We need a bare frame for a 3.5 inch FPV quadcopter, on its own display stand, for model shops and build classes. On the counter it should look as if it's flying forward, nose down, and lift off without tools. In class people fit real motors, boards and a camera and run it up indoors, tied down. Live solder joints will touch the frame, so its large surfaces mustn't conduct. Think 1,000 a year, costing us at most 25 euros each with the stand.

It has to take motors with M2 screws on 9 or 12 mm circles, a 20 x 20 mm flight stack on M2, and video transmitters on 25.5 x 25.5 (M1.6) or 20 x 20 (M2). Cameras are 14, 19 or 20 mm wide, up to 19 mm tall, and must tilt from level to 30 degrees. Each motor pulls 5 N. A 100 g battery sits on top and can press with 8 N. If a 250 g build gets dropped, one motor pad sees about 50 N, and I'd like it to survive that. If a corner does break, a learner should fix it in ten minutes with hex keys, leaving the boards in.

Keep the frame under 65 g, and under 90 g with the stand. Off the stand it goes in a 150 x 175 x 40 mm carton. On the stand it has to fit between shelves 150 mm apart, on a foot no wider than 50 mm. We're a small workshop with mills, routers, a lathe and printers. Sheet metal, moulding, casting, coatings and fasteners come from the usual suppliers.

# The design

**What the loads and the learners ask**

Three load cases matter: 5 N up on every motor pad, 8 N down on the roof, and 50 N on one pad after a drop. The last is ten times the thrust, so it governs the arms. The other demands are live joints touching the plates, quick repair, and a low price.

**Propellers, nose and arms**

A 3.5 inch propeller is 88.9 mm across. I put the motors on a rectangle 94 mm long and 129.5 mm wide, a diagonal of 160 mm. Propellers on the same side clear each other by 5 mm, and in plan they pass the nose corners by nearly 4 mm. In a square layout with the same nose clearance, the motors must stand about 125 mm apart. With the same motor pads it then measures some 152 mm each way, too much for the carton, and the arm grows from 56 to 62 mm between bolt and motor. The rectangle wins.

**A floor in two halves**

A one-piece floor with arms is the cheapest to cut, but one broken corner scraps it and the boards must come out. Separate arms between two full-length floor plates solve that, but cost mass and camera height. A 19 mm camera, taken as 8 mm deep, needs √(19² + 8²) = 20.6 mm at its worst tilt, and a 20 mm bay is too low.

So I split the floor. The front plate lies at 0 to 2 mm and runs from the nose to the rear arms' roots. The rear plate lies at 5 to 7 mm and runs from the front arms' roots to the tail. Where they overlap they clamp the 3 mm arms. With the roof at 27 to 29 mm, the boards get 20 mm of height and the camera 25 mm.

**The sheet material**

The plates and arms come to about 25 cm³. Aluminium would add over 30 g and conducts. Carbon laminate is light and strong, but it conducts too and costs more. Glass-epoxy insulates, but used throughout it adds about 11 g and puts the frame past the 65 g limit, at some 66 g; it also wears cutters and costs more. Phenolic laminate insulates, is light and cuts easily. Its weakness is strength: I reckon with 100 to 135 MPa in bending, against about 340 MPa for glass-epoxy. So the arms and both floor plates, which take the knock, are glass-epoxy (FR4). The roof, lock plate and camera plates are phenolic, for price and mass.

At 1,000 sets a year, routing from flat sheet needs no tooling. Inside corners are rounded for a small cutter, and the tab slots have relieved corners. Open windows save mass and leave a diagonal cross under each board.

**Holding an arm, and letting it go**

Two M3 screws pass each root, 9 mm apart. The outer one, a countersunk M3 x 12, goes up through the front plate, arm and rear plate into a 5 mm post. The inner one, an M3 x 8 button head, ends in a press nut in the rear plate. It lies in an open notch, so with the outer bolt out and the inner screw eased half a turn, the arm slides out. Hole and notch are 3.05 mm wide and locate the arm.

Left and right roots meet on the centre line. Between the front and rear pairs sits a 2 mm lock plate, screwed up under the rear plate, with 0.05 mm to each root. It is thinner than the arms, so it takes none of their clamping force. One arm outline serves all four corners, with two arms turned over.

At the bolt the knock gives 50 × 56 = 2,800 N·mm. The net section is 9.3 × 3 mm, so the stress is 2,800 / 13.9 = 200 MPa. Phenolic won't hold that; it breaks at roughly 25 to 34 N. Glass-epoxy, cut with its weave along the arm, holds to about 50 × 340 / 200 = 85 N, before the hole's notch effect. Thrust gives 20 MPa and bends the arm about 0.7 mm, where phenolic would give 2 mm.

On the centre line the knock puts 50 × 64.75 / 36 = 90 MPa into the floor plates. If only the strips at the struck end carry it, 31.5 mm wide together, they have 21 mm³ and see 154 MPa. That is too much for phenolic as well, so the floor plates share the arms' material. The change costs some 8 g in all. The arm remains the piece that breaks first and gets swapped.

**Boards, camera and posts**

The rear plate carries M2 press nuts on the 20 mm square. Short M2 x 5 screws hold the lock plate to them; longer ones go in with the boards. The front plate has 4.2 mm holes below, so these screws come out without stripping the frame. The tail has 1.7 mm holes on 25.5 mm and M2 slots for 20 mm. Motor wires run along the arms into the open sides, and two 5.8 mm holes pass leads or ties.

Two upright camera plates stand 20 mm apart, held only by tabs in the front and top plates. Narrower cameras take spacers. A curved slot of 6 mm radius gives 38 degrees of tilt.

The posts are turned from 7075 aluminium, black anodised and tapped at both ends: M2 in 3.5 mm at nose and tail, M3 in 5 mm at the clamps. The rear middle roof screws are countersunk flush under the battery. Screws and press nuts are bought.

**The stand**

The frame is pitched 35 degrees nose down with its centre 64.2 mm up. A steel disc of 45 x 1.5 mm puts 18.7 g at the bottom; aluminium would give a third of that. A 2.4 mm steel rod is riveted into it. On top, a glued nylon saddle carries a leaning key that passes through a window the front plate already has. The frame's own weight draws the plate under the hook, and it comes off up and backward by hand. At this volume I print the saddle, as a mould would be paid off over too few pieces.

**Putting it together**

Press the eight nuts into the rear plate and screw the lock plate under it. Add the front plate on its four root screws, left one turn loose. Slide in each arm, then fit its bolt and post. Tighten the eight clamp screws crosswise to 0.6 N·m, with thread locker. Then come nose and tail posts, camera plates, and the roof over their tabs. Rivet and glue the stand, and hook the frame on.

**Check against the brief**

- Propellers, 9 and 12 mm motor circles, flight stack and both transmitter patterns: met, the motors by 2.1 mm slots from one circle to the other.
- Cameras: met at 14 and 19 mm. The 20 mm one is snug, with only the tabs' 0.2 mm play to spare. The sheet's thickness tolerance can use that up, so the camera plates must stand slightly further apart. Tilt is 0 to 38 degrees.
- Thrust, 5 N: met by sum, 20 MPa at the arm bolt and about 18 MPa in the two floor plates on the centre line (10 N × 64.75 mm / 36 mm³), against about 340 MPa.
- Run-up, tied down: not shown. The motors pull 20 N, centred 31 mm ahead of the two tie holes, so the nose would rise; tie points round the centre must be settled.
- Battery, 8 N: met. Taken as a beam between the middle and tail posts, where it is narrowest, the roof sees about 11 MPa, against at least 100 MPa.
- Knock, 50 N: not shown. The sums give 200 MPa in the arm and up to 154 MPa in the floor plates, against about 340 MPa, but leave out the notches. A factor of 1.7 at the bolt hole, usual in bending, uses up the margin, so the root must be worked out with it and widened if it falls short. Until a built frame has taken it, this frame is not for flying.
- Non-conducting plates: met. Posts, screws and press nuts are still metal.
- Repair with hex keys and boards in: met by the layout. The ten minutes, with four motor screws to move to the new arm, are to be tested.
- Mass: about 63 g for the frame and 85 g with the stand. By estimate that leaves only 2 g and 5 g, so both are still to be weighed.
- Carton: met, 132 x 157 x 33 mm over arm tips and screw heads, in 150 x 175 x 40 mm.
- Shelf and foot: met, 130 mm high of 150, on a 45 mm disc of 50.
- Nose-down display and tool-free lifting: met.
- 1,000 a year: open. It needs no dedicated tooling, but the machine hours for some 4 sets a working day have to be added up.
- 25 euros: not costed. Phenolic sheet for the roof and small plates, one arm outline, flat routed pieces, standard screws and a printed saddle serve it; the dearer glass-epoxy has to be counted in.

Weak spots: about 0.35 N down on a front motor pad tips the bare frame and stand together (0.83 N × 22.5 mm / 54 mm). That stays open: the full 50 mm foot would give only about 0.4 N, so I have to ask the buyer for a wider or heavier one. The arm bolts' seats are shallow, so their heads stand 0.4 mm proud; tightening may put 30 to 45 MPa round a seat, still to be tested. Play in the screw holes may let a knocked arm shift its motor by up to half a millimetre, which the propeller gap absorbs.

I won't release the design until a built frame has taken 50 N on one motor pad.

design.py (build123d, millimetres) builds the pieces and their assembly, and ends with product, the parts list, where each made piece names the folder of its shop programs. Its other words: bodies: what moves as one, the first standing still; joins: how the copies of a body hold; joints: a tree, each at 0 in the pose drawn; after: joints that move first; lifts_off: kept on by its weight, or free to be pulled out; order: each copy with the way it comes from, and how far; show: about six seconds of the product at work; set: formed after fitting; comes_out: pulls right out; yearly: how many are made in a year; spec: the ratings, loads, sizes and flows of such a product.

FILE: design.py
"""In the frame x points forward, y to the left and z up; z = 0 is the underside of the front plate.
An outline is a list of corners (x, y, radius); a symmetric one lists only its left half."""
from functools import cache
from math import cos, radians, sin, tan

from build123d import *


# Decks
PLATE = 2
ARM_THICK = 3
POST_SHORT = 20
ARM_Z = PLATE
REAR_Z = ARM_Z + ARM_THICK
LOCK_Z = REAR_Z - PLATE
DECK_Z = REAR_Z + PLATE
TOP_Z = DECK_Z + POST_SHORT
ROOF_Z = TOP_Z + PLATE
POST_LONG = TOP_Z - PLATE

# Screws: ISO metric coarse
M2, M3 = 2, 3
PITCH = {M2: 0.4, M3: 0.5}
CLEARANCE = {M2: 2.2, M3: 3.2}  # ISO 273, fine
M2_SLOT = 2.1
SUNK_HEAD = {M2: 3.8, M3: 6}  # DIN 7991, 90 degrees
SUNK_RIM = 0.2
COUNTERSINK = {thread: head + 2 * SUNK_RIM for thread, head in SUNK_HEAD.items()}  # the head lies flush, rim and all
BOLT_SINK = 5.6
BOLT_PROUD = (COUNTERSINK[M3] - BOLT_SINK) / 2  # their heads stand out, but less than the root screws' beside them
SUNK_KEY = {M2: 1.3, M3: 2}
POST_SCREW, ROOT_SCREW, ARM_BOLT = 6, 8, 12
LOCK_SCREW = 5

# Broaching press nuts, type KF2
NUT_D, NUT_HIGH, NUT_SHANK, NUT_CHAMFER = 5.56, 1.5, 1.53, 0.1
NUT_HOLE = {M2: 3.75, M3: 4.25}  # KF2 mounting holes of 3.73 and 4.22, +0.08
NUT_BITE = 0.04

# Posts
NOSE_POST = (47, 13)
MID_POST = (23.4, 14)
TAIL_POST = (-68.8, 10)
POST_D = {M2: 3.5, M3: 5}
POST_CHAMFER = 0.15
TAP_DEPTH = {M2: 5.2, M3: 6.5}
DRILL_DEPTH = {M2: 6.4, M3: 8}
DRILL_POINT = 140

# Board patterns
STACK = 20  # 20 x 20 flight stack
STACK_ACCESS = 4.2
VTX_X = -48.3
VTX_WIDE, VTX_WIDE_HOLE = 25.5, 1.7  # 25.5 x 25.5 video transmitter with M1.6 screws (DJI O3)
VTX_NARROW, VTX_SLOT = 20, 2  # 20 x 20 video transmitter with M2 screws, in slots that run inward
LEAD_HOLE, LEAD_HOLE_AT = 5.8, (-30.7, 4.6)

# Lock plate: a ring under the rear plate, between the arm roots
LOCK_LOBE = 2.8
LOCK_END = STACK / 2 + LOCK_LOBE
WAIST_Y = 11.5
LOCK_OPENING = (18.6, 16.4, 3)
LOCK_BLEND = 2
ROOT_PLAY = 0.05  # from an arm's root to the lock plate, and to the root beside it

# Arm: x runs outward from the arm bolt, +y is the edge toward the waist
ARM_ANGLE = 65
MOTOR_REACH = 56
ROOT_PITCH = 9
ROOT_FIT = 3.05  # bolt hole and notch are close on their M3 screws, which locate the arm like dowels
SHAFT_HOLE = 4.5
MOTOR_CIRCLES = (9, 12)  # 4 x M2 motor patterns
ROOT_HALF = 5.9  # the outer edge, from the arm bolt inward
ROOT_ROUND, PRONG_ROUND = 1.5, 0.6
ROOT_HEEL_Y = 10.6  # where the inner edge meets the lock plate
ARM_BLADE = [(61, 0, 5), (68.3, 7.1, 1.8), (65.5, 10, 2), (55.7, 6.6, 3), (51.3, 8.7, 2), (44, 4.25, 14), (24, 4.25, 150)]
ROOT_BLEND = 40
ARM_FLARE = (3, 5.8, ROOT_BLEND)

# Camera plate: x forward from the tabs, y up from the underside of the frame
CAMERA_X = 37.7
CAMERA_GAP = 20
CAMERA_Y = (CAMERA_GAP + PLATE) / 2
CHEEK_LONG = 14
CHEEK_CHAMFER = 2  # both rear corners
CHEEK_ROUND = 0.5
TAB, TAB_PLAY = 4.4, 0.2
TAB_LEAD = 0.3
TAB_RELIEF, SLOT_RELIEF = 0.7, 0.55
LEVEL_SLOT, LEVEL_SLOT_Z = 4.6, (7.3, 22.3)
# A micro camera with two screws a side has the upper one in a pivot slot and the lower one in the curved slot;
# with one screw a side it hangs in the curved slot's front end. Only a nano camera hangs by its middle in the pivot slots.
PIVOT = (-2.4, 17.8)
PIVOT_PITCH, PIVOT_SLOT = 3.1, 1
FRONT_HOLE_Z = 17.3
TILT_RADIUS, TILT_RANGE = 6, 38  # about the upper end of the rear pivot slot

# Plate outlines
TAIL_END = [(-71.4, 13.4, 2.6), (-72.2, 7.9, 2.6), (-64.9, 5.2, 4), (-64.6, 0, 30)]
WAIST_FRONT = [(23.2, 18.9, 4.5), (14.5, 13.4, 6), (9.2, 14.8, 4.5), (4.5, WAIST_Y, 9)]
WAIST = WAIST_FRONT + [(-x, y, r) for x, y, r in reversed(WAIST_FRONT)]
CLAMP_END = [(24.5, 0, 8), (28.2, 7.5, 4), (29.8, 15.2, 1.5)]
TOP_EDGE = [(39.8, 0, 30), (40.5, 6.4, 2.5), (49.8, 10.7, 3), (50.7, 16.6, 2.2), (29.2, 14.4, 9), (23.2, 18.7, 4.5), (16, 12.7, 8),
            (-16, 12.7, 6), (-23.4, 20.5, 5), (-31, 11.7, 5), (-63, 11.7, 20), *TAIL_END]
REAR_EDGE = [*CLAMP_END, *WAIST, (-30, 15.1, 5), (-37, 15.1, 2.5), (-40, 12.4, 2.5), (-45.2, 12.4, 2), (-46.8, 11, 2), (-49.8, 11, 2),
             (-51.4, 12.4, 2), (-57.2, 12.4, 2.5), (-60.8, 16.1, 2.5), (-64.5, 12.8, 5), *TAIL_END]
BOLT_LOBE = (24, 19.4, 4.5)  # the front plate's lobe under each front arm
FRONT_EDGE = [(48.1, 0, 50), (50.3, 13.2, 2), (49.3, 16.3, 2), (29.8, 14.2, 9), BOLT_LOBE, *WAIST[1:],
              *[(-x, y, r) for x, y, r in reversed(CLAMP_END)]]

# Windows
WINDOW_PITCH, WINDOW_ROWS = 21.4, 4
LONG_WINDOW = [(8.5, 0, 2), (4.3, 4, 4), (-4.3, 4, 4), (-8.5, 0, 2)]
SIDE_WINDOW = [(0, 2.2, 1.7), (6.6, 8.6, 1.7), (-6.6, 8.6, 1.7)]
NOSE_WINDOW = [(36.1, 0, 10), (35.6, 4, 1.7), (27.7, 4, 4), (23.4, 0, 2)]
STACK_WINDOW = [(13, 0, 10), (12.6, 3.6, 1.7), (6, 3.6, 3), (2.2, 0, 1.8)]
VTX_WINDOW = [(11.3, 0, 20), (10.8, 5, 1.8), (7.2, 5, 3), (2.1, 0, 2)]
VTX_SIDE_WINDOW = [(0, 2.2, 1.5), (5.2, 7.4, 1.5), (-5.2, 7.4, 1.5)]
FLOOR_WINDOW = [(45.2, 0, 20), (44.5, 5, 1.8), (37.7, 5, 3), (33, 0, 2)]

# Stand
NOSE_DOWN = 35
FRAME_HEIGHT = 64.2
BASE_D, BASE_THICK = 45, 1.5
ROD_D = 2.4
ROD_CHAMFER = 0.3
TENON_HOLE, TENON_HEAD = 2, 2.8
TENON_PLAY, TENON_LEAD = 0.15, 0.15  # before riveting swells the tenon
ROD_SHORT = 2.2  # the rod's end below the frame's centre
ROD_LONG = FRAME_HEIGHT - ROD_SHORT
# The saddle has two wings, and two heels under the front plate's webs
WING_FRONT, WING_REAR, WING_REACH = 14.5, 11.5, 12
SPINE_HALF, SADDLE_THICK = 5, 2
SADDLE_EDGE = [(WING_FRONT, WING_REACH, 1.4), (WING_REAR, WING_REACH, 1.4), (WING_REAR, SPINE_HALF, 2), (-2.8, SPINE_HALF, 3),
               (-7.2, 9.4, 1.5), (-9.4, 7.2, 1.5), (-2.2, 0, 1.5)]
# Its tongue reaches under a loaded frame's weight; the sloped flanks square the frame by the front root screws' heads
TONGUE_END, TONGUE_HALF, TONGUE_CREST, TONGUE_FLANK = 25, 3.3, 1.5, 1.2
SOCKET_D, SOCKET_BOSS, SOCKET_END = 2.7, 5.6, 8  # epoxy fills the gap round the rod
# The key's sections (z, rear tip, front, half width): it fills the window with 0.3 of play, then leans back
# over the front plate as a hook and tapers to a pilot. The frame's weight draws the plate under the hook.
KEY_ROWS = [(0, 2.6, 12.3, 3.3), (1, 2.6, 10.8, 3.3), (2.1, 2.6, 8.8, 2.7), (3.2, 0.9, 5.8, 1.7), (4.5, 1.9, 3.9, 0.8)]
KEY_ROUND = 0.45  # of a section's half width
HOOK_LEAN = 60  # from the plate's normal toward the tail: the way on and off


def along_arm(reach):
    """The point on the front left arm's axis that lies so far outside its bolt."""
    return MID_POST[0] + reach * cos(radians(ARM_ANGLE)), MID_POST[1] + reach * sin(radians(ARM_ANGLE))


def on_arm(x, y):
    """A point of the frame in the front left arm's own coordinates."""
    point = (Vector(x, y) - Vector(MID_POST)).rotate(Axis.Z, -ARM_ANGLE)
    return point.X, point.Y


def pair(x, y):
    return [(x, y), (x, -y)]


def four(x, y):
    return pair(x, y) + pair(-x, y)


def both_sides(half):
    return half + [(x, -y, r) for x, y, r in reversed(half) if y]


def outline(corners):
    with BuildSketch() as shape:
        with BuildLine():
            FilletPolyline([(x, y) for x, y, _ in corners], radius=[r for _, _, r in corners], close=True)
        make_face()
    face = shape.face()
    return face if face.normal_at().Z > 0 else -face


ROOT_NUT = along_arm(-ROOT_PITCH)
MOTOR = along_arm(MOTOR_REACH)
STACK_HOLES = four(STACK / 2, STACK / 2)


def tab_slots():
    """Both slots for the camera plates' tabs, with relieved corners."""
    long, wide = TAB + TAB_PLAY, PLATE + TAB_PLAY
    with BuildSketch() as slots:
        with Locations(pair(CAMERA_X, CAMERA_Y)):
            Rectangle(long, wide)
            with GridLocations(long - 2 * SLOT_RELIEF, wide, 2, 2):
                Circle(SLOT_RELIEF)
    return slots.sketch


def cross_windows(end_window, side_window):
    """Four windows that leave a diagonal cross under a board."""
    with BuildSketch() as windows:
        with PolarLocations(0, 2):
            add(outline(both_sides(end_window)))
            add(outline(side_window))
    return windows.sketch


def make_top_plate():
    with BuildPart() as plate:
        with BuildSketch():
            add(outline(both_sides(TOP_EDGE)))
            add(outline(both_sides(NOSE_WINDOW)), mode=Mode.SUBTRACT)
            with Locations((-WINDOW_PITCH, 0)), GridLocations(WINDOW_PITCH, 0, WINDOW_ROWS, 1):
                add(outline(both_sides(LONG_WINDOW)), mode=Mode.SUBTRACT)
            with Locations((-WINDOW_PITCH / 2, 0)), GridLocations(WINDOW_PITCH, 0, WINDOW_ROWS, 1), PolarLocations(0, 2):
                add(outline(SIDE_WINDOW), mode=Mode.SUBTRACT)
            add(tab_slots(), mode=Mode.SUBTRACT)
        extrude(amount=PLATE)
        with Locations(Plane.XY.offset(PLATE)):
            with Locations(pair(*NOSE_POST) + pair(*TAIL_POST)):
                Hole(CLEARANCE[M2] / 2)
            with Locations(pair(*MID_POST)):
                Hole(CLEARANCE[M3] / 2)
            with Locations(pair(-MID_POST[0], MID_POST[1])):  # flush under the battery
                CounterSinkHole(CLEARANCE[M3] / 2, COUNTERSINK[M3] / 2, counter_sink_angle=90)
    return plate.part


def make_rear_plate():
    with BuildPart() as plate:
        with BuildSketch():
            add(outline(both_sides(REAR_EDGE)))
            add(cross_windows(STACK_WINDOW, SIDE_WINDOW), mode=Mode.SUBTRACT)
            with Locations((VTX_X, 0)):
                add(cross_windows(VTX_WINDOW, VTX_SIDE_WINDOW), mode=Mode.SUBTRACT)
                with GridLocations(VTX_NARROW - VTX_SLOT, VTX_NARROW, 2, 2):
                    SlotCenterToCenter(VTX_SLOT, M2_SLOT, mode=Mode.SUBTRACT)
        extrude(amount=PLATE)
        with Locations((VTX_X, 0)), GridLocations(VTX_WIDE, VTX_WIDE, 2, 2):
            Hole(VTX_WIDE_HOLE / 2)
        with Locations(pair(*LEAD_HOLE_AT)):
            Hole(LEAD_HOLE / 2)
        with Locations(pair(*TAIL_POST)):
            Hole(CLEARANCE[M2] / 2)
        with Locations(four(*MID_POST)):
            Hole(CLEARANCE[M3] / 2)
        with Locations(four(*ROOT_NUT)):
            Hole(NUT_HOLE[M3] / 2)
        with Locations(STACK_HOLES):
            Hole(NUT_HOLE[M2] / 2)
    return plate.part


def make_front_plate():
    with BuildPart() as plate:
        with BuildSketch():
            add(outline(both_sides(FRONT_EDGE)))
            add(outline(both_sides(FLOOR_WINDOW)), mode=Mode.SUBTRACT)
            add(cross_windows(STACK_WINDOW, SIDE_WINDOW), mode=Mode.SUBTRACT)
            add(tab_slots(), mode=Mode.SUBTRACT)
        extrude(amount=PLATE)
        with Locations(pair(*NOSE_POST)):
            Hole(CLEARANCE[M2] / 2)
        with Locations(four(*ROOT_NUT)):
            Hole(CLEARANCE[M3] / 2)
        with Locations(STACK_HOLES):  # the stack screws' heads pass through
            Hole(STACK_ACCESS / 2)
        with Locations(Rot(180, 0, 0)), Locations(four(*MID_POST)):  # countersunk from below
            CounterSinkHole(CLEARANCE[M3] / 2, BOLT_SINK / 2, counter_sink_angle=90)
    return plate.part


def make_lock_plate():
    with BuildPart() as plate:
        with BuildSketch() as ring:
            Rectangle(STACK, 2 * WAIST_Y)
            with GridLocations(STACK, 0, 2, 1):
                SlotCenterToCenter(STACK, 2 * LOCK_LOBE, rotation=90)
            fillet([v for v in ring.vertices() if abs(abs(v.Y) - WAIST_Y) < 0.01], LOCK_BLEND)
            RectangleRounded(*LOCK_OPENING, mode=Mode.SUBTRACT)
        extrude(amount=PLATE)
        with Locations(Rot(180, 0, 0)), Locations(STACK_HOLES):  # countersunk from below
            CounterSinkHole(CLEARANCE[M2] / 2, COUNTERSINK[M2] / 2, counter_sink_angle=90)
    return plate.part


@cache
def make_arm():
    """One outline serves all four corners. The root bears on the lock plate's end and on the arm beside it."""
    root_x, root_y, slant = LOCK_END + ROOT_PLAY, ROOT_PLAY / 2, radians(ARM_ANGLE)
    toe_x = MID_POST[0] + ROOT_HALF / sin(slant) - (MID_POST[1] - root_y) / tan(slant)
    root = [(*on_arm(root_x, ROOT_HEEL_Y), ROOT_ROUND), (*on_arm(root_x, root_y), PRONG_ROUND),
            (*on_arm(toe_x, root_y), ROOT_ROUND)]
    other_edge = [(x, -y, r) for x, y, r in reversed([*ARM_BLADE, (0, ROOT_HALF, ROOT_BLEND)]) if y]
    inner, outer = MOTOR_CIRCLES
    with BuildPart() as arm:
        with BuildSketch() as shape:
            add(outline([*ARM_BLADE, ARM_FLARE, *root, *other_edge]))
            with Locations((-2 * ROOT_PITCH, 0)):  # open notch: the arm slides off the root screw
                SlotCenterToCenter(2 * ROOT_PITCH, ROOT_FIT, mode=Mode.SUBTRACT)
            fillet([v for v in shape.vertices() if v.X < -ROOT_PITCH - 1 and abs(abs(v.Y) - ROOT_FIT / 2) < 0.01], PRONG_ROUND)
            with Locations((MOTOR_REACH, 0)), PolarLocations((inner + outer) / 4, 4, start_angle=45):
                SlotCenterToCenter((outer - inner) / 2, M2_SLOT, mode=Mode.SUBTRACT)
        extrude(amount=ARM_THICK)
        Hole(ROOT_FIT / 2)
        with Locations((MOTOR_REACH, 0)):
            Hole(SHAFT_HOLE / 2)
    return arm.part


@cache
def make_camera_plate():
    half, pivot_x, pivot_z = CHEEK_LONG / 2, *PIVOT
    cheek = [(half, PLATE), (half, TOP_Z), (CHEEK_CHAMFER - half, TOP_Z), (-half, TOP_Z - CHEEK_CHAMFER),
             (-half, PLATE + CHEEK_CHAMFER), (CHEEK_CHAMFER - half, PLATE)]
    with BuildPart() as plate:
        with BuildSketch():
            add(outline([(x, y, CHEEK_ROUND) for x, y in cheek]))
            with Locations((0, ROOF_Z / 2)):
                RectangleRounded(TAB, ROOF_Z, TAB_LEAD)
                with GridLocations(TAB + 2 * TAB_RELIEF, POST_LONG, 2, 2):
                    Circle(TAB_RELIEF, mode=Mode.SUBTRACT)
            with Locations([(0, z) for z in LEVEL_SLOT_Z]):
                SlotCenterToCenter(LEVEL_SLOT, M2_SLOT, mode=Mode.SUBTRACT)
            with Locations(PIVOT, (pivot_x + PIVOT_PITCH, pivot_z)):
                SlotCenterToCenter(PIVOT_SLOT, M2_SLOT, rotation=90, mode=Mode.SUBTRACT)
            with BuildLine(mode=Mode.PRIVATE) as tilt:
                CenterArc((pivot_x, pivot_z + PIVOT_SLOT / 2), TILT_RADIUS, -90, TILT_RANGE)
            SlotArc(tilt.wire(), M2_SLOT, mode=Mode.SUBTRACT)
        extrude(amount=PLATE)
        with Locations((pivot_x + 2 * PIVOT_PITCH, FRONT_HOLE_Z)):
            Hole(M2_SLOT / 2)
    return plate.part


def post(thread, length):
    """A round post, tapped from both ends."""
    core = (thread - PITCH[thread]) / 2
    tapped, drilled = TAP_DEPTH[thread], DRILL_DEPTH[thread]
    with BuildPart() as body:
        Cylinder(POST_D[thread] / 2, length, align=(Align.CENTER, Align.CENTER, Align.MIN))
        chamfer(body.edges().filter_by(GeomType.CIRCLE), POST_CHAMFER)
        with BuildSketch(Plane.XZ):
            Polygon((0, 0), (thread / 2, 0), (thread / 2, tapped), (core, tapped), (core, drilled),
                    (0, drilled + core / tan(radians(DRILL_POINT / 2))), align=None)
        bore = revolve(axis=Axis.Z, mode=Mode.PRIVATE)
        with Locations(Pos(0, 0, 0), Pos(0, 0, length) * Rot(180, 0, 0)):
            add(bore, mode=Mode.SUBTRACT)
    return body.part


@cache
def make_nose_post():
    return post(M2, POST_LONG)


@cache
def make_middle_post():
    return post(M3, POST_SHORT)


@cache
def make_tail_post():
    return post(M2, POST_SHORT)


def make_stand_base():
    with BuildPart() as base:
        with BuildSketch():
            Circle(BASE_D / 2)
        extrude(amount=BASE_THICK)
        with Locations(Rot(180, 0, 0)):  # takes the rod's rivet head
            CounterSinkHole(TENON_HOLE / 2, TENON_HEAD / 2, counter_sink_angle=90)
    return base.part


def make_stand_rod():
    """The rod as set: its tenon fills the hole and is riveted flush into the underside of the base."""
    with BuildPart() as rod:
        with BuildSketch(Plane.XZ):
            Polygon((0, 0), (TENON_HEAD / 2, 0), (TENON_HOLE / 2, (TENON_HEAD - TENON_HOLE) / 2), (TENON_HOLE / 2, BASE_THICK),
                    (ROD_D / 2, BASE_THICK), (ROD_D / 2, ROD_LONG), (0, ROD_LONG), align=None)
        revolve(axis=Axis.Z)
        chamfer(rod.edges().sort_by(Axis.Z)[-1], ROD_CHAMFER)
    return rod.part


def make_stand_saddle():
    """The head of the stand: the frame lies on it, and its hooked key passes through the front plate's forward window."""
    down_the_rod = Plane(origin=(0, 0, 0), z_dir=(sin(radians(NOSE_DOWN)), 0, -cos(radians(NOSE_DOWN))))
    (shoulder_x, shoulder_y, _), (tip_x, _, _) = STACK_WINDOW[-2:]
    flank = (shoulder_x - tip_x) / shoulder_y
    with BuildPart() as saddle:
        for z, tip, front, half in KEY_ROWS:
            corners = [(front, half), (tip + flank * half, half), (tip, 0)]
            with BuildSketch(Plane.XY.offset(z)):
                add(outline(both_sides([(x, y, KEY_ROUND * half) for x, y in corners])))
        loft(ruled=True)
        with BuildSketch():
            add(outline(both_sides(SADDLE_EDGE)))
        extrude(amount=-SADDLE_THICK)
        with BuildSketch(Plane.YZ.offset(WING_FRONT)):
            Polygon((0, 0), (0, -SADDLE_THICK), (TONGUE_HALF, -SADDLE_THICK), (TONGUE_HALF, -TONGUE_FLANK), (TONGUE_CREST, 0), align=None)
            mirror(about=Plane.YZ)
        extrude(amount=TONGUE_END - WING_FRONT)
        with BuildSketch(down_the_rod.offset(SOCKET_END)):
            Circle(SOCKET_BOSS / 2)
        boss = extrude(amount=-SOCKET_END, mode=Mode.PRIVATE)
        add(split(boss, Plane.XY.offset(-SADDLE_THICK), Keep.BOTTOM, mode=Mode.PRIVATE))
        with BuildSketch(down_the_rod.offset(ROD_SHORT)):
            Circle(SOCKET_D / 2)
        extrude(amount=SOCKET_END, mode=Mode.SUBTRACT)
    return saddle.part


def screw(thread, length, head, key, socket_floor):
    """A socket screw from the half section of its head; the shank points to -z."""
    tip = thread / 10
    with BuildPart() as body:
        with BuildSketch(Plane.XZ):
            Polygon((0, -length), (thread / 2 - tip, -length), (thread / 2, tip - length), (thread / 2, 0), (0, 0), align=None)
            add(head)
        revolve(axis=Axis.Z)
        with BuildSketch(Plane.XY.offset(socket_floor)):
            RegularPolygon(key / 2, 6, major_radius=False)
        extrude(amount=thread, mode=Mode.SUBTRACT)
    return body.part


@cache
def make_post_screw():
    """ISO 4762 M2"""
    radius, high, edge, key, socket_floor = 1.9, 2, 0.15, 1.5, 0.9
    with BuildSketch() as head:
        Polygon((0, 0), (radius, 0), (radius, high - edge), (radius - edge, high), (0, high), align=None)
    return screw(M2, POST_SCREW, head.sketch, key, socket_floor)


def button_screw(length):
    """ISO 7380 M3"""
    radius, high, rim, crown, dome, key, socket_floor = 2.85, 1.65, 0.25, 1.4, 2.8, 2, 0.6
    with BuildSketch() as head:
        with BuildLine():
            Polyline((crown, high), (0, high), (0, 0), (radius, 0), (radius, rim))
            RadiusArc((crown, high), (radius, rim), dome)
        make_face()
    return screw(M3, length, head.sketch, key, socket_floor)


def sunk_screw(thread, length):
    """DIN 7991"""
    radius = SUNK_HEAD[thread] / 2
    with BuildSketch() as head:
        Polygon((0, -radius - SUNK_RIM), (radius, -SUNK_RIM), (radius, 0), (0, 0), align=None)
    return screw(thread, length, head.sketch, SUNK_KEY[thread], -0.4 * thread)


def press_nut(thread):
    with BuildPart() as nut:
        with BuildSketch():
            Circle(NUT_D / 2)
        extrude(amount=NUT_HIGH)
        chamfer(nut.edges().sort_by(Axis.Z)[-1], NUT_CHAMFER)
        with BuildSketch():
            Circle((NUT_HOLE[thread] + NUT_BITE) / 2)
        extrude(amount=-NUT_SHANK)
        Hole(thread / 2)
    return nut.part


@cache
def make_button_screw():
    return button_screw(POST_SCREW)


@cache
def make_root_screw():
    return button_screw(ROOT_SCREW)


@cache
def make_flush_screw():
    return sunk_screw(M3, POST_SCREW)


@cache
def make_arm_bolt():
    return sunk_screw(M3, ARM_BOLT)


@cache
def make_lock_screw():
    return sunk_screw(M2, LOCK_SCREW)


@cache
def make_root_nut():
    return press_nut(M3)


@cache
def make_stack_nut():
    return press_nut(M2)


# The frame on its stand, with the nose toward -y
FRAME = Pos(0, 0, FRAME_HEIGHT) * Rot(NOSE_DOWN, 0, 0) * Rot(0, 0, -90)


def upright(points, z):
    return [FRAME * Pos(x, y, z) for x, y in points]


def from_below(points, z):
    return [place * Rot(180, 0, 0) for place in upright(points, z)]


def arm_places():
    """Front left, front right, rear left, rear right; the second and third are turned over."""
    front_left = Pos(*MID_POST, ARM_Z) * Rot(0, 0, ARM_ANGLE)
    over = Pos(0, 0, ARM_Z + REAR_Z)
    return [FRAME * turn * front_left for turn in (Pos(), over * Rot(180, 0, 0), over * Rot(0, 180, 0), Rot(0, 0, 180))]


if __name__ == "__main__":
    assembly = Compound(children=[
        Pos(0, 0, 0) * make_stand_base(),  # Stand base-1
        Pos(0, 0, 0) * make_stand_rod(),  # Stand rod-1
        FRAME * make_stand_saddle(),  # Stand saddle-1
        FRAME * make_front_plate(),  # Front plate-1
        FRAME * Pos(0, 0, LOCK_Z) * make_lock_plate(),  # Lock plate-1
        FRAME * Pos(0, 0, REAR_Z) * make_rear_plate(),  # Rear plate-1
        FRAME * Pos(0, 0, TOP_Z) * make_top_plate(),  # Top plate-1
        *[place * make_arm() for place in arm_places()],  # Arm
        *[place * Pos(0, PLATE / 2, 0) * Rot(90, 0, 0) * make_camera_plate() for place in upright(pair(CAMERA_X, CAMERA_Y), 0)],  # Camera plate
        *[place * make_nose_post() for place in upright(pair(*NOSE_POST), PLATE)],  # Nose post
        *[place * make_middle_post() for place in upright(four(*MID_POST), DECK_Z)],  # Middle post
        *[place * make_tail_post() for place in upright(pair(*TAIL_POST), DECK_Z)],  # Tail post
        *[place * make_root_nut() for place in upright(four(*ROOT_NUT), DECK_Z)],  # Root nut
        *[place * make_stack_nut() for place in upright(STACK_HOLES, DECK_Z)],  # Stack nut
        *[place * make_lock_screw() for place in from_below(STACK_HOLES, LOCK_Z)],  # Lock screw
        *[place * make_root_screw() for place in from_below(four(*ROOT_NUT), 0)],  # Root screw
        *[place * make_arm_bolt() for place in from_below(four(*MID_POST), -BOLT_PROUD)],  # Arm bolt
        *[place * make_post_screw() for place in from_below(pair(*NOSE_POST), 0) + from_below(pair(*TAIL_POST), REAR_Z)],  # Post screw
        *[place * make_post_screw() for place in upright(pair(*NOSE_POST) + pair(*TAIL_POST), ROOF_Z)],  # Post screw
        *[place * make_button_screw() for place in upright(pair(*MID_POST), ROOF_Z)],  # Button screw
        *[place * make_flush_screw() for place in upright(pair(-MID_POST[0], MID_POST[1]), ROOF_Z)],  # Flush screw
    ])


def spot(x, y, z):
    """A point of the frame, as it sits on the stand."""
    return list((FRAME * Pos(x, y, z)).position)


def way(x, y, z):
    return list(Vector(spot(x, y, z)) - FRAME.position)


def copies(name, last, first=1):
    return [f"{name}-{n}" for n in range(first, last + 1)]


BRIGHT = "zinc steel"
GLASS_EPOXY = "FR4 laminate"  # for the pieces that take a knock


def routed(folder, material="phenolic laminate"):
    return {"folder": folder, "material": material, "finish": "#505153 plastic"}


def anodised(folder):
    return {"folder": folder, "material": "aluminium 7075-T6", "finish": "black anodised"}


def bought_screw(thread, length):
    return {"bought": f"DIN7991 M{thread}x{length} countersunk socket screw, class 12.9", "material": "steel", "finish": BRIGHT,
            "threads": [{"male": True, "d": thread, "pitch": PITCH[thread], "from": [0, 0, (thread - COUNTERSINK[thread]) / 2], "to": [0, 0, -length]}]}


def bought_nut(thread):
    return {"bought": f"KF2-M{thread} knurled broaching press nut", "material": "steel", "finish": BRIGHT,
            "threads": [{"male": False, "d": thread, "pitch": PITCH[thread], "from": [0, 0, NUT_HIGH], "to": [0, 0, -NUT_SHANK]}]}


UP, DOWN = way(0, 0, 1), way(0, 0, -1)
ALONG_ARMS = [way(x, y, 0) for x, y in four(cos(radians(ARM_ANGLE)), sin(radians(ARM_ANGLE)))]
OFF_HOOK = way(-sin(radians(HOOK_LEAN)), 0, cos(radians(HOOK_LEAN)))
CLEAR = 30  # travel that takes any piece clear of the frame
LIFT = 24  # the frame turns freely above the saddle
BOLT_OUT = 360 * ARM_BOLT / PITCH[M3]
THRUST = 5  # newtons from each of the owner's motors, estimated
KNOCK = 50  # newtons on one motor pad, from a 250 g aircraft that lands on it at 20 g, estimated
BATTERY = 8  # newtons from a 100 g pack at full throttle, estimated

product = {
    "name": "Split FPV quadcopter frame on its display stand",
    "yearly": 1000,
    "pieces": {
        "Top plate": routed("top_plate"),
        "Rear plate": routed("rear_plate", GLASS_EPOXY),
        "Front plate": routed("front_plate", GLASS_EPOXY),
        "Lock plate": routed("lock_plate"),
        "Camera plate": routed("camera_plate"),
        "Arm": routed("arm", GLASS_EPOXY),
        "Nose post": anodised("nose_post"),
        "Middle post": anodised("middle_post"),
        "Tail post": anodised("tail_post"),
        "Stand base": {"folder": "stand_base", "material": "steel DC01", "finish": "dark grey paint"},
        "Stand rod": {"folder": "stand_rod", "material": "steel C45", "finish": "blackened steel", "set": True},
        "Stand saddle": {"folder": "stand_saddle", "material": "PA12", "finish": "black plastic"},
        "Root nut": bought_nut(M3),
        "Stack nut": bought_nut(M2),
        "Lock screw": bought_screw(M2, LOCK_SCREW),
        "Arm bolt": bought_screw(M3, ARM_BOLT),
        "Flush screw": bought_screw(M3, POST_SCREW),
        "Root screw": {"bought": f"ISO7380 M3x{ROOT_SCREW}", "finish": BRIGHT},
        "Button screw": {"bought": f"ISO7380 M3x{POST_SCREW}", "finish": BRIGHT},
        "Post screw": {"bought": f"ISO4762 M2x{POST_SCREW}", "finish": BRIGHT},
    },
    "bodies": {
        "stand": ["Stand base-1", "Stand rod-1", "Stand saddle-1"],
        "frame": ["Front plate-1", "Lock plate-1", "Rear plate-1", "Top plate-1", *copies("Arm", 4, 2), *copies("Camera plate", 2),
                  *copies("Nose post", 2), *copies("Middle post", 4), *copies("Tail post", 2), *copies("Root nut", 4), *copies("Stack nut", 4),
                  *copies("Lock screw", 4), *copies("Root screw", 4), *copies("Arm bolt", 4, 2), *copies("Post screw", 8),
                  *copies("Button screw", 2), *copies("Flush screw", 2)],
        "arm bolt": ["Arm bolt-1"],
        "arm": ["Arm-1"],
    },
    # Every screw also goes in with medium thread locker against the motors' shaking
    "joins": [
        ["Stand rod-1", "Stand base-1", "stake"],
        ["Stand saddle-1", "Stand rod-1", "glue"],
        *[[nut, "Rear plate-1", "press"] for nut in copies("Root nut", 4) + copies("Stack nut", 4)],
    ],
    # The frame is sold bare: it has no drive, bearing, board or cable, and a hand makes all these moves.
    "joints": [
        # The frame is drawn up and back off the saddle's hook; then it is free in the hand, and nothing guides its rise or its turn
        {"name": "lift", "type": "turn-slide", "on": "stand", "moves": "frame", "at": spot(0, 0, 0), "axis": OFF_HOOK, "about": UP,
         "range": [0, LIFT], "lifts_off": True, "comes_out": True, "after": {"lift.slide": LIFT}},
        # The bolt leaves its thread after nine turns and is pulled out the rest of the way
        {"name": "bolt", "type": "screw", "on": "frame", "moves": "arm bolt", "at": spot(*MID_POST, 0), "axis": DOWN, "pitch": PITCH[M3],
         "range": [0, BOLT_OUT], "comes_out": True},
        # All four arms come out like this one, each with its root screw eased half a turn as well
        {"name": "arm change", "type": "slide", "on": "frame", "moves": "arm", "at": spot(*MID_POST, ARM_Z), "axis": ALONG_ARMS[0],
         "range": [0, CLEAR], "comes_out": True, "after": {"bolt": BOLT_OUT}},
    ],
    "order": [
        {"put": ["Stand base-1"]},
        {"put": ["Stand rod-1"], "from": [0, 0, 1], "travel": 10},
        {"put": ["Stand saddle-1"], "from": [0, 0, 1], "travel": 15},
        {"group": "frame", "steps": [  # from the lock plate to the root screws it lies upside down on the bench
            {"put": ["Rear plate-1"]},
            {"put": copies("Root nut", 4) + copies("Stack nut", 4), "from": UP, "travel": CLEAR},
            {"put": ["Lock plate-1"], "from": DOWN, "travel": CLEAR},
            {"put": copies("Lock screw", 4), "from": DOWN, "travel": CLEAR},
            {"put": ["Front plate-1"], "from": DOWN, "travel": CLEAR},
            # The root screws stay one turn loose; turned upright, the front plate hangs on them 3.5 under the rear plate
            {"put": copies("Root screw", 4), "from": DOWN, "travel": CLEAR},
            # One arm at a time slides between the plates until its notch stops on the root screw, and gets its bolt and post
            *[step for n, along in enumerate(ALONG_ARMS, 1) for step in (
                {"put": [f"Arm-{n}"], "from": along, "travel": CLEAR},
                {"put": [f"Arm bolt-{n}"], "from": DOWN, "travel": CLEAR},
                {"put": [f"Middle post-{n}"], "from": UP, "travel": CLEAR})],
            # Now all eight clamp screws are tightened crosswise, to 0.6 N m
            {"put": copies("Nose post", 2) + copies("Tail post", 2), "from": UP, "travel": CLEAR},
            {"put": copies("Post screw", 4), "from": DOWN, "travel": CLEAR},
            {"put": copies("Camera plate", 2), "from": UP, "travel": CLEAR},
            {"put": ["Top plate-1"], "from": UP, "travel": CLEAR},
            {"put": copies("Post screw", 8, 5) + copies("Button screw", 2) + copies("Flush screw", 2), "from": UP, "travel": CLEAR},
        ]},
        {"put": ["@frame"], "from": OFF_HOOK, "travel": CLEAR},
    ],
    "show": [
        {"move": {"lift.slide": LIFT}, "seconds": 0.8},
        {"move": {"lift.turn": 360}, "seconds": 2},
        {"move": {"bolt": BOLT_OUT}, "seconds": 0.7},
        {"move": {"arm change": CLEAR}, "seconds": 0.7},
        {"move": {"arm change": 0}, "seconds": 0.7},
        {"move": {"bolt": 0}, "seconds": 0.7},
        {"move": {"lift.slide": 0}, "seconds": 0.8},
    ],
    "spec": {
        "grams": 84.7,
        "mates": [["Rear plate-1", f"holes {STACK}"], ["Rear plate-1", f"holes {VTX_WIDE}"], *[["Arm-1", f"PCD {d}"] for d in MOTOR_CIRCLES]],
        "loads": [*[{"on": name, "newtons": THRUST, "way": UP, "at": spot(x, y, REAR_Z)} for name, (x, y) in zip(copies("Arm", 4), four(*MOTOR))],
                  {"on": "Arm-2", "newtons": KNOCK, "way": UP, "at": spot(MOTOR[0], -MOTOR[1], ARM_Z)},
                  {"on": "Top plate-1", "newtons": BATTERY, "way": DOWN, "at": spot(0, 0, ROOF_Z)}],
    },
}
